Punch-press setters keep their A-station thick turret tooling loose in drawers, where cutting edges chip and oil collects. They need a tooling rack: an insert that keeps sets of tools upright, sorted and named. It hangs between two rails of our tool frame in cabinets and carts, and also stands on a bench. Setters carry it loaded, by hand.

The tools are oily. They are guide assemblies 26 mm across, punches 16 mm across (both over 120 mm long), dies 25.4 mm across and 30.2 mm high with a locating pin (up to 4 mm wide, 2.5 mm proud of the rim), and stripper discs up to 6 mm thick, whose diameter varies by make.

We make workshop storage. We have joinery, machining, sheet-metal, welding and finishing departments, and regular suppliers of castings, mouldings, rubber, cut goods, springs and fasteners.

| Need | Target or limit |
|---|---|
| Volume | 2,000 a year |
| Tools held | 5 guide assemblies, 10 punches, 10 dies, 10 strippers |
| Frame rails | Edges 126 mm apart, 5 mm thick, 19 mm wide, shared with the next rack |
| Room in frame | 145 mm pitch, 560 mm long, 110 mm deep below the rail tops |
| Gross load | 23 kg (three racks share a 70 kg frame) |
| Empty mass | At most 2.5 kg |
| Locking in the frame | Two fingers, no tools; stays open or locked as left |
| Upward pull at the middle of the front edge, locked | 150 N |
| Oil | Soaks up 0.1 litre; keeps in 1 litre when level |
| Cleaning | Opens without tools |
| Naming | Strip at least 10 mm high along the front, written by marker, wiped with alcohol |
| Works cost | At most €40; tooling at most €12,000 in all |

## Design

**What the rack has to survive**

The gross load is 23 kg, or 230 N. It can lie on the top, where the dies sit, or on the floor, where long tools stand. The rack may hang from the rails, stand on a bench, or be carried by its top with everything on the floor. Two more loads come from locking: the 150 N pull, and fingers forcing the lock against its stop, which I take as 1.2 Nm.

**A wooden top over a steel pan**

Long tools need support high up and a floor below; oil needs a tight pan. That suggests two bodies.

One moulded body would do both jobs, but a mould for a part 550 long would take more than the €12,000 for tooling. A second folded sheet as the top would give hard, thin edges beside ground tools. A milled acetal top is kind to tools, but the top holds about 0.94 litre of material: 1.33 kg in acetal against 0.66 kg in beech plywood. The rack would then weigh about 2.9 kg.

So the top is oiled beech plywood, 550 x 142 x 15. Solid beech would be as kind to tools, but moves about 0.3% across the grain for each 1% of moisture. Over the 121 that drops between the walls, five points make 1.8, more than the total play of 1.

The pan is 1 mm DC01 steel and weighs about 1.5 kg. At 1.5 mm it would add 0.7 kg and break the mass limit. The floor, taken as a strip simply supported across 122, sees 39 MPa and sags 0.6 under 230 N spread evenly. With all of it along the middle line, it sees 78 MPa.

**Thirty-five seats in five groups**

Rows by kind would fit, but would part each punch from its die. I use five groups at a pitch of 105, each with one guide hole, two punch holes, two die pockets and two stripper slots. Each group stands behind its own stretch of the name strip.

- Guide holes are 27 and punch holes 16.5, both through. A punch stands on the pan's padded floor and the wood steadies it about 90 higher up.
- Die pockets are 26 across and 8.5 deep, so more than 21 of the die stands up to be gripped. A notch 5 wide clears the pin and an 8 hole drains oil.
- Stripper slots are 8 x 18 and 9.5 deep. A disc too large to reach the floor rests on the slot's two ends.

Rims are broken by 0.5 to lead tools in and protect the veneer.

**Hanging from rails 126 apart**

The walls are 124 outside, leaving 1 a side. Their tops fold outward into flanges 142 overall, which overlap each rail by 8 when centred. The board is rebated 6.5 deep along both edges, so it rests on the flanges and its weight goes straight into the rails. With the load on the floor instead, each flange carries 115 N. Even if the rail bore only at the flange's edge, it would see 115 x 9.5 / (462 x 1² / 6) = 14 MPa. The pan reaches 96.5 below the rail tops, within the 110.

The end lips are only 22 high. That leaves 69 between lip and board for hands to lift the rack by the board's ends. Where the holes leave about 60 of its width, the board then sees 230 x 550 / 8 / (60 x 15² / 6) = 7 MPa.

**Keeping pan and board together**

The lock has to be open while the rack is lowered into the frame, so it cannot also hold the pan. Screws would hold it, but cleaning must need no tools. Instead each wall has two hooks, 40 long, folded inward from its top. They snap over catches routed in the board's sides, with 0.5 of play above and below.

The hooks bite 3. When the loaded pan hangs from the board, each carries 58 N. With the board pushed to one side the bite is 2.5 over a catch 26 long, so the wood sees 0.9 MPa. The hook bends at 58 x 4 / (40 x 1² / 6) = 35 MPa. Should two hooks take the whole load, both figures double.

Snapping in bends each wall outward by 3. As a cantilever from the floor, 96 high, it sees 3 x 210,000 x 1 x 3 / (2 x 96²) = 103 MPa. If it bent only above the end lips, it would see 170 MPa. Typical DC01 yields near 200, but its standard lets designers count on only 140, so the worse case can leave a permanent set. Before release the sheet needs a guaranteed yield of at least 180, or the hooks a smaller bite, and then a test.

**A lock that shows its state**

A sprung detent that resists 150 N needs a similar force to release, or a lever. A quarter-turn tongue holds by its shape and turns easily. Its knob's grip lies along the board when open and across it when locked.

The spindle stands 48 in front of the board's centreline. The tongue reaches 19 from it, through a slot in the front wall, and ends 5 outside the wall, still 4 inside the flange's edge. There are 6 between flange and tongue for the 5 rail. The tongue is S355 steel, 20 wide and 2.5 thick. Its drive openings leave about 9 of that width beside the screw. With 150 N at the very tip and no help from the clamp, 150 x 17.6 / (9 x 2.5² / 6) = 280 MPa, against a yield of 355.

Two dogs on the spindle's end turn the tongue. If the tongue jams at 1.2 Nm, each carries 150 N at a radius of 4, about 35 MPa in bending at its root. A lug under the head runs in a quarter recess in the board, whose flanks are the stops. The wood there sees about 9 MPa.

Two nested wave washers, 25 N each, pull the head onto the wood. I estimate 0.2 Nm of friction, easy for two fingers and enough to hold the knob where it is left.

**Oil**

The pan's four corners are welded shut. Inside the lips it is 21 deep: 542 x 122 x 21 is about 1.4 litres, of which pad and standing tools take up nearly 0.3. A loose felt pad, 540 x 120 x 3, takes about 2 litres a square metre, so 0.13 litre.

**Making 2,000 a year**

- The pan is laser-cut and folded on a press brake, which needs no dies of its own. This asks for one thickness and one bend radius. The flanges are parted for 44 at each hook, because hooks and flanges fold opposite ways. After welding it is powder coated.
- The board is routed from both faces, so inside corners keep a cutter's radius and the catches have run-out at both ends.
- The tongue is laser-cut, tumbled and zinc plated.
- The knob is the one moulded piece, in PA6-GF30. It parts under the head and has no undercuts, so a small two-plate tool makes it.
- Pad and name strip are cut with steel-rule dies. The strip is 0.5 PVC, 11 wide, on a 20 degree front bevel.
- The thrust washer, wave washers, penny washer and 4.2 x 19 tapping screw are bought.

**Putting it together**

Glue the strip on its unoiled bevel. Push the knob through from above, lug in its recess. From below add thrust washer, wave washers, tongue, penny washer and screw. Lay the pad in the pan. With the lock open, set the rear catches under their hooks and press the front edge down. Turn the knob to see that the tongue passes its slot.

**Check against the brief**

| Target | Verdict |
|---|---|
| 35 tools | Met; fit of the various stripper makes to be tested |
| Rails and room | Met: 142 wide in 145, 550 long in 560, 96.5 below the rail tops in 110 |
| 23 kg | Met by calculation on board, floor, flanges and hooks: steel at most 78 MPa against 140, board 7 against about 40 |
| 2.5 kg empty | Met: 2.2 kg |
| Two-finger lock that stays put | To be tested; 0.2 Nm estimated |
| 150 N at the front | To be tested on the whole latch; the tongue sees 280 MPa by calculation |
| 0.1 litre soaked up, 1 litre kept in | Met: 0.13 and about 1.1 |
| Opens without tools | Open: the front wall must be sprung out by 3, which can leave a set; needs a stronger sheet or smaller bite, then a test |
| Name strip | Height met: 11 against 10; marker and alcohol to be tried on the PVC |
| Cost and tooling | Not costed; pan, board and mould must be priced before release. Served by plywood, brake folding, rule dies and a single small mould |

Some weak spots stay open. Only the front edge is locked; the rear stays down by weight, and the buyer has yet to say if that will do. A pull at one end of the front edge can nearly double the tongue's load, which it is not sized for: towards 560 MPa, past its yield. If such pulls are to be expected, it needs a thicker tongue or a second latch. The tongue does not clamp the rail, so the rack can lift about 1 before it holds. With all sideways play against it, the tongue still overlaps the rail by about 2. Pressing the board straight down on all four hooks takes far more force than rear edge first.

design.py (build123d, millimetres) builds the pieces and their assembly, and ends with product, the parts list, where each made piece names the folder of its shop programs. Its other words: bodies: what moves as one, the first standing still; joins: how the copies of a body hold; joints: a tree, each at 0 in the pose drawn; after: joints that move first; holds_by: the pair that keeps a setting, or hand, or load; flexible: thin and springy; stops: copies that meet at the end of a range; order: each copy with the way it comes from, and how far; show: about six seconds of the product at work; comes_out: pulls right out; limbs: a latch, tab or flap that bends as part of its piece; carries: the load of its use; yearly: how many are made in a year; spec: the ratings, loads, sizes and flows of such a product.

FILE: design.py
"""Holder for A-station thick turret tooling: a plywood board snapped into a steel drip tray, with a quarter-turn latch."""
from math import cos, radians, sin, tan

from build123d import *


# Board; its underside stands BOARD_Z above the bench
LENGTH, WIDTH, BOARD_T = 550, 142, 15
BOARD_Z = 91
REBATE_H = 6.5
BELLY_PLAY = 0.5  # a side, between the tray's walls
BEVEL_W, BEVEL_ANGLE = 11, 20  # front edge, for the label
REAR_BEVEL_W, REAR_BEVEL_ANGLE = 7, 15

# Tool seats; the places are those of the leftmost group
GROUPS, PITCH = 5, 105
PUNCH_X, DIE_X, STRIPPER_X = -242, -202, -175
REAR_Y = 38
PUNCH_YS = (-42, -2)
DIE_YS = (-12, REAR_Y)
STATION_D = 27  # thick turret A guide, 26 across
PUNCH_D = 16.5  # thick turret A punch, 16 across
DIE_D, DIE_DEPTH = 26, 8.5  # loose storage seat for the thick turret A die, 25.4 x 30.2
NOTCH_W, NOTCH_REACH = 5, 16.5  # clears the die's locating pin
DRAIN_D = 8
STRIPPER_W, STRIPPER_L, STRIPPER_R = 8, 18, 3
STRIPPER_DEPTH = 9.5
RIM_BREAK = 0.5  # leads the tools in and saves the face veneer

# Tray
SHEET_T, BEND_R = 1, 1
TRAY_W = 124  # over the walls
KINK_Z, END_LEAN = 70, 4  # below the kink the ends draw in towards the floor
LIP_H = 22  # the lips close on the walls' ends and are welded to them, oil-tight to this height
CORNER_R = 1  # on the flanges, where hands meet them
SLOT_L, SLOT_H = 30, 4  # reaches 0.75 above and below the tongue, to clear it over the brake's tolerance

# Snap joint: each wall springs two hooks over two catches in the side of the board's belly
HOOK_X, HOOK_L, HOOK_R = 150, 40, 0.5
HOOK_BITE, HOOK_PLAY = 3, 0.5  # into the belly; above, below and at each end
HOOK_RELIEF = 2  # the flange is parted at each hook, since the brake folds them opposite ways
MORTISE_DEPTH, MORTISE_R = 4.5, 2.2  # its ends stop the hook, and so the board, lengthwise
CATCH_L, CATCH_RAMP = 26, 3.5  # left standing in the mortise, with a lead-in of 45 degrees

# Label and pad
LABEL_W, LABEL_T = 11, 0.5
PAD_L, PAD_W, PAD_T, PAD_R = 540, 120, 3, 3

# Knob
LATCH_Y, LATCH_TURN = -48, 90
HEAD_D, HEAD_T, EDGE_R = 22, 3, 1
KNOB_H, GRIP_WAIST, GRIP_SIDE_R, GRIP_BLEND = 7, 5, 30, 1.5
HEAD_DRAFT, SPINDLE_DRAFT = 1.5, 0.5
CORE_X, CORE_D, CORE_H = 7.6, 3, 4.5  # hollows under the grip
BORE_D, SPINDLE_PLAY = 12, 0.3
DOG_W, DOG_H, DOG_CORNER, DOG_PLAY = 3, 2.1, 0.5, 0.3  # lower than the tongue is thick
DOG_R, DOG_ANGLE = 4, 60  # to each side of the tongue's nose, so that it fits one way only
LUG_W, LUG_REACH, LUG_H = 3, 9.8, 8
RECESS_R, RECESS_CORNER, RECESS_DEPTH = 10.5, 2.2, 8.5  # its two flanks stop the lug
PILOT_D = 3.5  # at its mouth; the draft makes it 0.8 of the screw halfway along the thread
SCREW_HOLE_D, LEAD_IN_L = 4.5, 1.5  # through the tongue and into the spindle

# Tongue and what holds it
TONGUE_W, TONGUE_REACH, TONGUE_T = 20, 19, 2.5
TONGUE_GAP = 0.5  # under the board
SPRING_SEAT_D = 19
SHIM_D, SHIM_T = 18, 1  # DIN 988
WAVES, WAVE_ID, WAVE_T, WAVE_H = 2, 12.2, 0.2, 0.8  # nested, 1.38 high when free, 25 N each
WASHER_D, WASHER_ID, WASHER_T = 12, 4.3, 1  # ISO 7093
SCREW_D, SCREW_L, SCREW_HEAD_D, SCREW_HEAD_H = 4.2, 19, 8, 3.5
SCREW_POINT_D, SCREW_POINT_L = 0.8, 3.4

# Worked out
BOARD_TOP = BOARD_Z + BOARD_T
TRAY_H = BOARD_Z + REBATE_H
BELLY_W = TRAY_W - 2 * (SHEET_T + BELLY_PLAY)
BEVEL_H = BEVEL_W * tan(radians(BEVEL_ANGLE))
REAR_BEVEL_H = REAR_BEVEL_W * tan(radians(REAR_BEVEL_ANGLE))
WALL_Y = (TRAY_W - SHEET_T) / 2
MID_R, OUTER_R = BEND_R + SHEET_T / 2, BEND_R + SHEET_T
HOOK_TIP_Y, HOOK_TOP = BELLY_W / 2 - HOOK_BITE, TRAY_H - HOOK_PLAY
MORTISE_L = HOOK_L + 2 * HOOK_PLAY
GROOVE_W = SHEET_T + 2 * HOOK_PLAY
RUN_OUT = (MORTISE_L - CATCH_L) / 2
SPINDLE_D = BORE_D - SPINDLE_PLAY
SPINDLE_L = BOARD_T + TONGUE_GAP
KEYWAY_W, KEYWAY_REACH = DOG_W + DOG_PLAY, DOG_R + (DOG_W + DOG_PLAY) / 2
SHOULDER_Z = BOARD_TOP - SPINDLE_L
TONGUE_Z = SHOULDER_Z - TONGUE_T
SLOT_Z = TONGUE_Z + TONGUE_T / 2
SHIM_Z = SHOULDER_Z + WAVE_H + (WAVES - 1) * WAVE_T
SPRING_SEAT_DEPTH = SHIM_Z + SHIM_T - BOARD_Z


def wall_end(z):
    """Where the slanted end of a tray wall lies at height z."""
    return LENGTH / 2 - (KINK_Z - z) * tan(radians(END_LEAN))


def seats(x, ys):
    """The places of one kind of seat in all groups."""
    return [(x + group * PITCH, y) for y in ys for group in range(GROUPS)]


def make_board():
    top = Plane.XY.offset(BOARD_T)
    edge, belly = WIDTH / 2, BELLY_W / 2
    with BuildPart() as board:
        with BuildSketch(Plane.YZ):  # rebated below, bevelled above
            Polygon((-belly, 0), (belly, 0), (belly, REBATE_H), (edge, REBATE_H),
                    (edge, BOARD_T - REAR_BEVEL_H), (edge - REAR_BEVEL_W, BOARD_T),
                    (BEVEL_W - edge, BOARD_T), (-edge, BOARD_T - BEVEL_H),
                    (-edge, REBATE_H), (-belly, REBATE_H), align=None)
        extrude(amount=LENGTH / 2, both=True)
        with BuildSketch(top):  # through holes
            with Locations(seats(PUNCH_X, [REAR_Y])):
                Circle(STATION_D / 2)
            with Locations(seats(PUNCH_X, PUNCH_YS)):
                Circle(PUNCH_D / 2)
            with Locations(seats(DIE_X, DIE_YS)):
                Circle(DRAIN_D / 2)
        extrude(amount=-BOARD_T, mode=Mode.SUBTRACT)
        with BuildSketch(top):  # die pockets with their notches
            with Locations(seats(DIE_X, DIE_YS)):
                Circle(DIE_D / 2)
                SlotOverall(NOTCH_REACH, NOTCH_W, align=(Align.MAX, Align.CENTER))
        extrude(amount=-DIE_DEPTH, mode=Mode.SUBTRACT)
        with BuildSketch(top):  # stripper slots
            with Locations(seats(STRIPPER_X, DIE_YS)):
                RectangleRounded(STRIPPER_W, STRIPPER_L, STRIPPER_R)
        extrude(amount=-STRIPPER_DEPTH, mode=Mode.SUBTRACT)
        rims = board.faces().sort_by(Axis.Z)[-1].inner_wires()
        chamfer(rims.edges(), RIM_BREAK)
        with Locations((0, LATCH_Y, BOARD_T)):  # spindle hole
            Hole(BORE_D / 2)
        with BuildSketch(top) as recess:  # quarter-turn recess under the knob's head
            with Locations((0, LATCH_Y)):
                Circle(RECESS_R)
                with Locations((-LUG_W / 2, -LUG_W / 2)):
                    Rectangle(HEAD_D, HEAD_D, align=Align.MIN, mode=Mode.INTERSECT)
            fillet(recess.vertices(), RECESS_CORNER)
        extrude(amount=-RECESS_DEPTH, mode=Mode.SUBTRACT)
        with BuildSketch():  # seat of the friction spring
            with Locations((0, LATCH_Y)):
                Circle(SPRING_SEAT_D / 2)
        extrude(amount=SPRING_SEAT_DEPTH, mode=Mode.SUBTRACT)
        with BuildSketch():  # both ends of each hook's mortise
            with GridLocations(2 * HOOK_X, BELLY_W, 2, 2), GridLocations(CATCH_L + RUN_OUT, 0, 2, 1):
                RectangleRounded(RUN_OUT, 2 * MORTISE_DEPTH, MORTISE_R)
        extrude(amount=REBATE_H, mode=Mode.SUBTRACT)
        with BuildSketch(Plane.YZ.offset(-HOOK_X), Plane.YZ.offset(HOOK_X)):  # groove and lead-in leave the catch between them
            with Locations((belly, REBATE_H)):
                Rectangle(MORTISE_DEPTH, GROOVE_W, align=Align.MAX)
            Polygon((belly - CATCH_RAMP, 0), (belly, 0), (belly, CATCH_RAMP), align=None)
            mirror(about=Plane.YZ)
        extrude(amount=(CATCH_L + RUN_OUT) / 2, both=True, mode=Mode.SUBTRACT)
    return board.part


def make_tray():
    flange, hook = TRAY_H - SHEET_T / 2, HOOK_TOP - SHEET_T / 2
    with BuildPart() as pan:  # floor, end lips and the foot of the walls, with the four corners welded shut
        with BuildSketch(Plane.XZ):
            Trapezoid(2 * (wall_end(LIP_H) + SHEET_T), LIP_H, 90 + END_LEAN, align=(Align.CENTER, Align.MIN))
        extrude(amount=TRAY_W / 2, both=True)
        fillet(pan.edges().group_by(Axis.Z)[0], OUTER_R)
        offset(amount=-SHEET_T, openings=pan.faces().sort_by(Axis.Z)[-1])
    with BuildPart() as tray:
        with BuildSketch(Plane.YZ):  # half a wall, with its outward flange
            with BuildLine():
                FilletPolyline((WALL_Y, LIP_H), (WALL_Y, flange), (WIDTH / 2, flange), radius=MID_R)
            trace(line_width=SHEET_T)
        extrude(amount=LENGTH / 2, dir=(1, 0, 0))
        with BuildSketch(Plane.XZ):  # slanted end, and the hook's gap and reliefs
            Polygon((wall_end(LIP_H), LIP_H), (LENGTH / 2, LIP_H), (LENGTH / 2, KINK_Z), align=None)
            with Locations((HOOK_X, HOOK_TOP)):
                Rectangle(HOOK_L, 2 * OUTER_R)
                with GridLocations(HOOK_L + HOOK_RELIEF, 0, 2, 1):
                    SlotCenterToCenter(2 * OUTER_R, HOOK_RELIEF, rotation=90)
        extrude(amount=-WIDTH / 2, mode=Mode.SUBTRACT)
        with BuildSketch(Plane.YZ.offset(HOOK_X)):  # inward hook
            with BuildLine():
                FilletPolyline((WALL_Y, BOARD_Z), (WALL_Y, hook), (HOOK_TIP_Y, hook), radius=MID_R)
            trace(line_width=SHEET_T)
        extrude(amount=HOOK_L / 2, both=True)
        fillet(tray.edges().filter_by(Axis.Z).group_by(Axis.Y)[0], HOOK_R)
        fillet(tray.edges().filter_by(Axis.Z).group_by(Axis.Y)[-1], CORNER_R)
        mirror(about=Plane.YZ)
        mirror(about=Plane.XZ)
        add(pan.part)
        with BuildSketch(Plane.XZ.offset(TRAY_W / 2)):  # slot for the tongue
            with Locations((0, SLOT_Z)):
                Rectangle(SLOT_L, SLOT_H)
        extrude(amount=-SHEET_T, mode=Mode.SUBTRACT)
    return tray.part


def make_label():
    with BuildPart() as label:
        with BuildSketch():
            Rectangle(LENGTH, LABEL_W)
        extrude(amount=LABEL_T)
    return label.part


def make_pad():
    with BuildPart() as pad:
        with BuildSketch():
            RectangleRounded(PAD_L, PAD_W, PAD_R)
        extrude(amount=PAD_T)
    return pad.part


def make_knob():
    """The head bears on z = 0; the spindle points down."""
    seat = Plane.XY.offset(-SPINDLE_L)
    with BuildPart() as hollow:  # a finger's room, blended into the head
        with BuildSketch(Plane.XY.offset(KNOB_H)):
            Circle(GRIP_SIDE_R)
        extrude(amount=HEAD_T - KNOB_H, taper=HEAD_DRAFT)
        fillet(hollow.edges().sort_by(Axis.Z)[0], GRIP_BLEND)
    with BuildPart() as knob:
        with BuildSketch():  # head
            Circle(HEAD_D / 2)
        extrude(amount=KNOB_H, taper=HEAD_DRAFT)
        with GridLocations(0, GRIP_WAIST + 2 * GRIP_SIDE_R, 1, 2):  # two finger hollows leave a waisted grip
            add(hollow.part, mode=Mode.SUBTRACT)
        rim = knob.faces().sort_by(SortBy.AREA).filter_by(GeomType.CONE)[-1].edges().filter_by_position(Axis.Z, HEAD_T, KNOB_H)
        fillet(rim + knob.faces().sort_by(Axis.Z)[-1].edges(), EDGE_R)
        with BuildSketch():  # spindle
            Circle(SPINDLE_D / 2)
        extrude(amount=-SPINDLE_L, taper=SPINDLE_DRAFT)
        with BuildSketch():  # stop lug
            with Locations((0, LUG_REACH / 2)):
                SlotOverall(LUG_REACH, LUG_W, rotation=90)
        extrude(amount=-LUG_H, taper=SPINDLE_DRAFT)
        with BuildSketch(seat):  # two dogs drive the tongue, which is clamped on the rest of the spindle's end
            with PolarLocations(DOG_R, 2, -DOG_ANGLE, 2 * DOG_ANGLE, endpoint=True):
                RectangleRounded(DOG_W, DOG_W, DOG_CORNER)
        extrude(amount=-DOG_H)
        with BuildSketch(seat):  # the screw's pilot also cores the spindle
            Circle(PILOT_D / 2)
        extrude(amount=SPINDLE_L + CORE_H, taper=SPINDLE_DRAFT, mode=Mode.SUBTRACT)
        with BuildSketch(seat):  # its lead-in keeps the thread's burr off the seat
            Circle(SCREW_HOLE_D / 2)
        extrude(amount=LEAD_IN_L, taper=HEAD_DRAFT, mode=Mode.SUBTRACT)
        with BuildSketch():  # hollows under the grip
            with GridLocations(2 * CORE_X, 0, 2, 1):
                Circle(CORE_D / 2)
        extrude(amount=CORE_H, taper=HEAD_DRAFT, mode=Mode.SUBTRACT)
    return knob.part


def make_tongue():
    with BuildPart() as tongue:
        with BuildSketch():
            with Locations((TONGUE_REACH, 0)):
                SlotOverall(TONGUE_REACH + TONGUE_W / 2, TONGUE_W, align=(Align.MAX, Align.CENTER))
        extrude(amount=TONGUE_T)
        with BuildSketch():  # screw hole with a keyway for each dog
            Circle(SCREW_HOLE_D / 2)
            with PolarLocations(KEYWAY_REACH / 2, 2, -DOG_ANGLE, 2 * DOG_ANGLE, endpoint=True):
                RectangleRounded(KEYWAY_REACH, KEYWAY_W, DOG_CORNER)
        extrude(amount=TONGUE_T, mode=Mode.SUBTRACT)
    return tongue.part


def make_washer(outside, bore, thickness):
    with BuildPart() as washer:
        with BuildSketch():
            Circle(outside / 2)
            Circle(bore / 2, mode=Mode.SUBTRACT)
        extrude(amount=thickness)
    return washer.part


def make_wave_washer():
    wave = (WAVE_H - WAVE_T) / 2
    turns = [radians(angle) for angle in range(0, 360, 10)]
    rims = [Edge.make_spline([(d / 2 * cos(a), d / 2 * sin(a), wave + wave * cos(3 * a)) for a in turns], periodic=True)
            for d in (WAVE_ID, SHIM_D)]
    with BuildPart() as washer:
        extrude(Face.make_surface_from_curves(*rims), amount=WAVE_T, dir=(0, 0, 1))
    return washer.part


def make_screw():
    with BuildPart() as screw:  # without its cross recess
        with BuildSketch(Plane.XZ) as half:
            Polygon((0, -SCREW_L), (SCREW_POINT_D / 2, -SCREW_L), (SCREW_D / 2, SCREW_POINT_L - SCREW_L), (SCREW_D / 2, 0),
                    (SCREW_HEAD_D / 2, 0), (SCREW_HEAD_D / 2, SCREW_HEAD_H), (0, SCREW_HEAD_H), align=None)
            fillet(half.vertices().group_by(Axis.Y)[-1].sort_by(Axis.X)[-1], SCREW_HEAD_H / 2)
        revolve(axis=Axis.Z)
    return screw.part


if __name__ == "__main__":
    on_bevel = Location((0, BEVEL_W - WIDTH / 2, BOARD_TOP), (BEVEL_ANGLE, 0, 0)) * Location((0, -LABEL_W / 2, 0))
    wave_washer = make_wave_washer()
    assembly = Compound(children=[
        Location((0, 0, 0)) * make_tray(),  # Tray-1
        Location((0, 0, SHEET_T)) * make_pad(),  # Pad-1
        Location((0, 0, BOARD_Z)) * make_board(),  # Board-1
        on_bevel * make_label(),  # Label-1
        Location((0, LATCH_Y, BOARD_TOP)) * make_knob(),  # Knob-1
        Location((0, LATCH_Y, SHIM_Z)) * make_washer(SHIM_D, BORE_D, SHIM_T),  # Thrust washer-1
        *[Location((0, LATCH_Y, SHOULDER_Z + n * WAVE_T)) * wave_washer for n in range(WAVES)],  # Wave washer
        Location((0, LATCH_Y, TONGUE_Z)) * make_tongue(),  # Tongue-1
        Location((0, LATCH_Y, TONGUE_Z - WASHER_T)) * make_washer(WASHER_D, WASHER_ID, WASHER_T),  # Washer-1
        Location((0, LATCH_Y, TONGUE_Z - WASHER_T), (180, 0, 0)) * make_screw(),  # Screw-1
    ])

UP, DOWN = [0, 0, 1], [0, 0, -1]
GROSS_LOAD = 230  # N, a third of a 70 kg frame
RAIL_ARM = (TRAY_W / 2 + LATCH_Y + TONGUE_REACH) / 2  # from the spindle to the middle of the tongue's bite
WALL_ROOT = LIP_H + SHEET_T  # the walls bend above the lips; the floor gives with them
WALL_SPREAD = 2.6  # degrees that a wall is sprung out by hand to free its hooks
SPREAD, SHUT = ({"front wall": angle, "rear wall": angle} for angle in (WALL_SPREAD, 0))
product = {
    "name": "Thick turret A-station tooling holder",
    "yearly": 2000,
    "pieces": {
        "Tray": {"folder": "tray", "material": "steel DC01", "finish": "#b9c0c0 paint"},  # powder coat
        "Pad": {"folder": "pad", "material": "felt", "finish": "black felt"},
        "Board": {"folder": "board", "material": "plywood", "finish": "beech"},
        "Label": {"folder": "label", "material": "PVC", "finish": "#e2452e plastic"},
        "Knob": {"folder": "knob", "material": "PA6-GF30", "finish": "#2b3036 plastic"},
        "Tongue": {"folder": "tongue", "material": "structural steel S355", "finish": "zinc steel"},
        "Thrust washer": {"bought": "shim ring 12 x 18 x 1, steel, DIN 988", "material": "steel strip, cold rolled",
                          "finish": "bright steel", "grams": 1.1},
        "Wave washer": {"bought": "wave spring washer 12 x 18 x 0.2, for 12 mm shaft, 25 N", "material": "spring steel",
                        "finish": "bright steel", "grams": 0.22, "flexible": True},
        "Washer": {"bought": "large or penny washer ISO7093 M4, 12 x 1, zinc steel", "material": "mild steel",
                   "finish": "zinc steel", "grams": 0.8},
        "Screw": {"bought": f"TAPPING {SCREW_D}x{SCREW_L}"},
    },
    "bodies": {
        "tray": ["Tray-1", "Pad-1"],
        "board": ["Board-1", "Label-1", "Thrust washer-1"],
        "latch": ["Knob-1", "Wave washer-1", "Wave washer-2", "Tongue-1", "Washer-1", "Screw-1"],
    },
    "joins": [["Pad-1", "Tray-1", "rests"], ["Label-1", "Board-1", "glue"]],  # elastic glue, on unoiled wood
    "joints": [
        {"name": "lift", "type": "slide", "on": "tray", "moves": "board", "at": [0, 0, TRAY_H], "axis": UP,
         "range": [0, 60], "comes_out": True, "after": SPREAD, "holds_by": "hand"},  # with the latch open, to change the pad
        {"name": "lock", "type": "hinge", "on": "board", "moves": "latch", "at": [0, LATCH_Y, BOARD_TOP], "axis": DOWN,
         "range": [0, LATCH_TURN], "holds_by": ["Wave washer-2", "Thrust washer-1"]},
    ],
    "limbs": [{"name": name, "of": "Tray-1", "box": [[-LENGTH, y - WALL_Y / 2, WALL_ROOT], [LENGTH, y + WALL_Y / 2, BOARD_TOP]],
               "at": [0, y, WALL_ROOT], "axis": [way, 0, 0], "range": [0, WALL_SPREAD]}
              for name, y, way in (("front wall", -WALL_Y, 1), ("rear wall", WALL_Y, -1))],
    "stops": [
        *[{"joint": "lift", "at": 0, "between": ["Board-1", wall]} for wall in SPREAD],
        {"joint": "lock", "at": 0, "between": ["Knob-1", "Board-1"]},
        {"joint": "lock", "at": LATCH_TURN, "between": ["Knob-1", "Board-1"]},
    ],
    "order": [
        {"put": ["Tray-1"]},
        {"put": ["Pad-1"], "from": UP, "travel": 110},
        {"group": "top", "steps": [
            {"put": ["Board-1"]},
            {"put": ["Label-1"], "from": UP, "travel": 20},
            {"put": ["Knob-1"], "from": UP, "travel": 30},
            *[{"put": [copy], "from": DOWN, "travel": 20}
              for copy in ("Thrust washer-1", "Wave washer-2", "Wave washer-1", "Tongue-1", "Washer-1", "Screw-1")],
        ]},
        {"put": ["@top"], "from": UP, "travel": 40},
    ],
    "show": [
        {"move": {"lock": LATCH_TURN}, "seconds": 1},
        {"move": {"lock": 0}, "seconds": 1},
        {"move": SPREAD, "seconds": 0.5},
        {"move": {"lift": 60}, "seconds": 1.1},
        {"move": {"lift": 0}, "seconds": 1.1},
        {"move": SHUT, "seconds": 0.3},
        {"move": {"lock": LATCH_TURN}, "seconds": 1},
    ],
    # The gross load may lie on the board, or on the floor, where the long tools stand.
    "carries": [{"on": ["Board-1"], "newtons": GROSS_LOAD}],
    "spec": {
        "size": [LENGTH, WIDTH, BOARD_TOP + KNOB_H],
        "grams": 2200,
        "mates": [  # one seat of each kind; all are loose storage seats
            ["Board-1", "turret die A holder", [DIE_X, REAR_Y, BOARD_TOP], UP],
            ["Board-1", "thick turret A guide seat", [PUNCH_X, REAR_Y, BOARD_TOP], UP],
            ["Board-1", "thick turret A punch seat", [PUNCH_X, PUNCH_YS[0], BOARD_TOP], UP],
            ["Board-1", "thick turret A stripper seat", [STRIPPER_X, REAR_Y, BOARD_TOP], UP],
            ["Tray-1", "maker's tool frame", [0, 0, TRAY_H - SHEET_T], DOWN],
        ],
        "loads": [
            {"on": "Board-1", "newtons": GROSS_LOAD, "way": DOWN},
            {"on": "Tray-1", "newtons": GROSS_LOAD, "way": DOWN, "at": [0, 0, SHEET_T]},
            {"joint": "lock", "newton_metres": 1.2},  # the fingers' full force against a stop
            {"on": "Tongue-1", "newtons": 150, "way": DOWN, "at": [RAIL_ARM, LATCH_Y, SHOULDER_Z]},
        ],
        "work": [{"drive": "lock", "by": "finger", "out": "lock", "travel": LATCH_TURN}],
    },
}
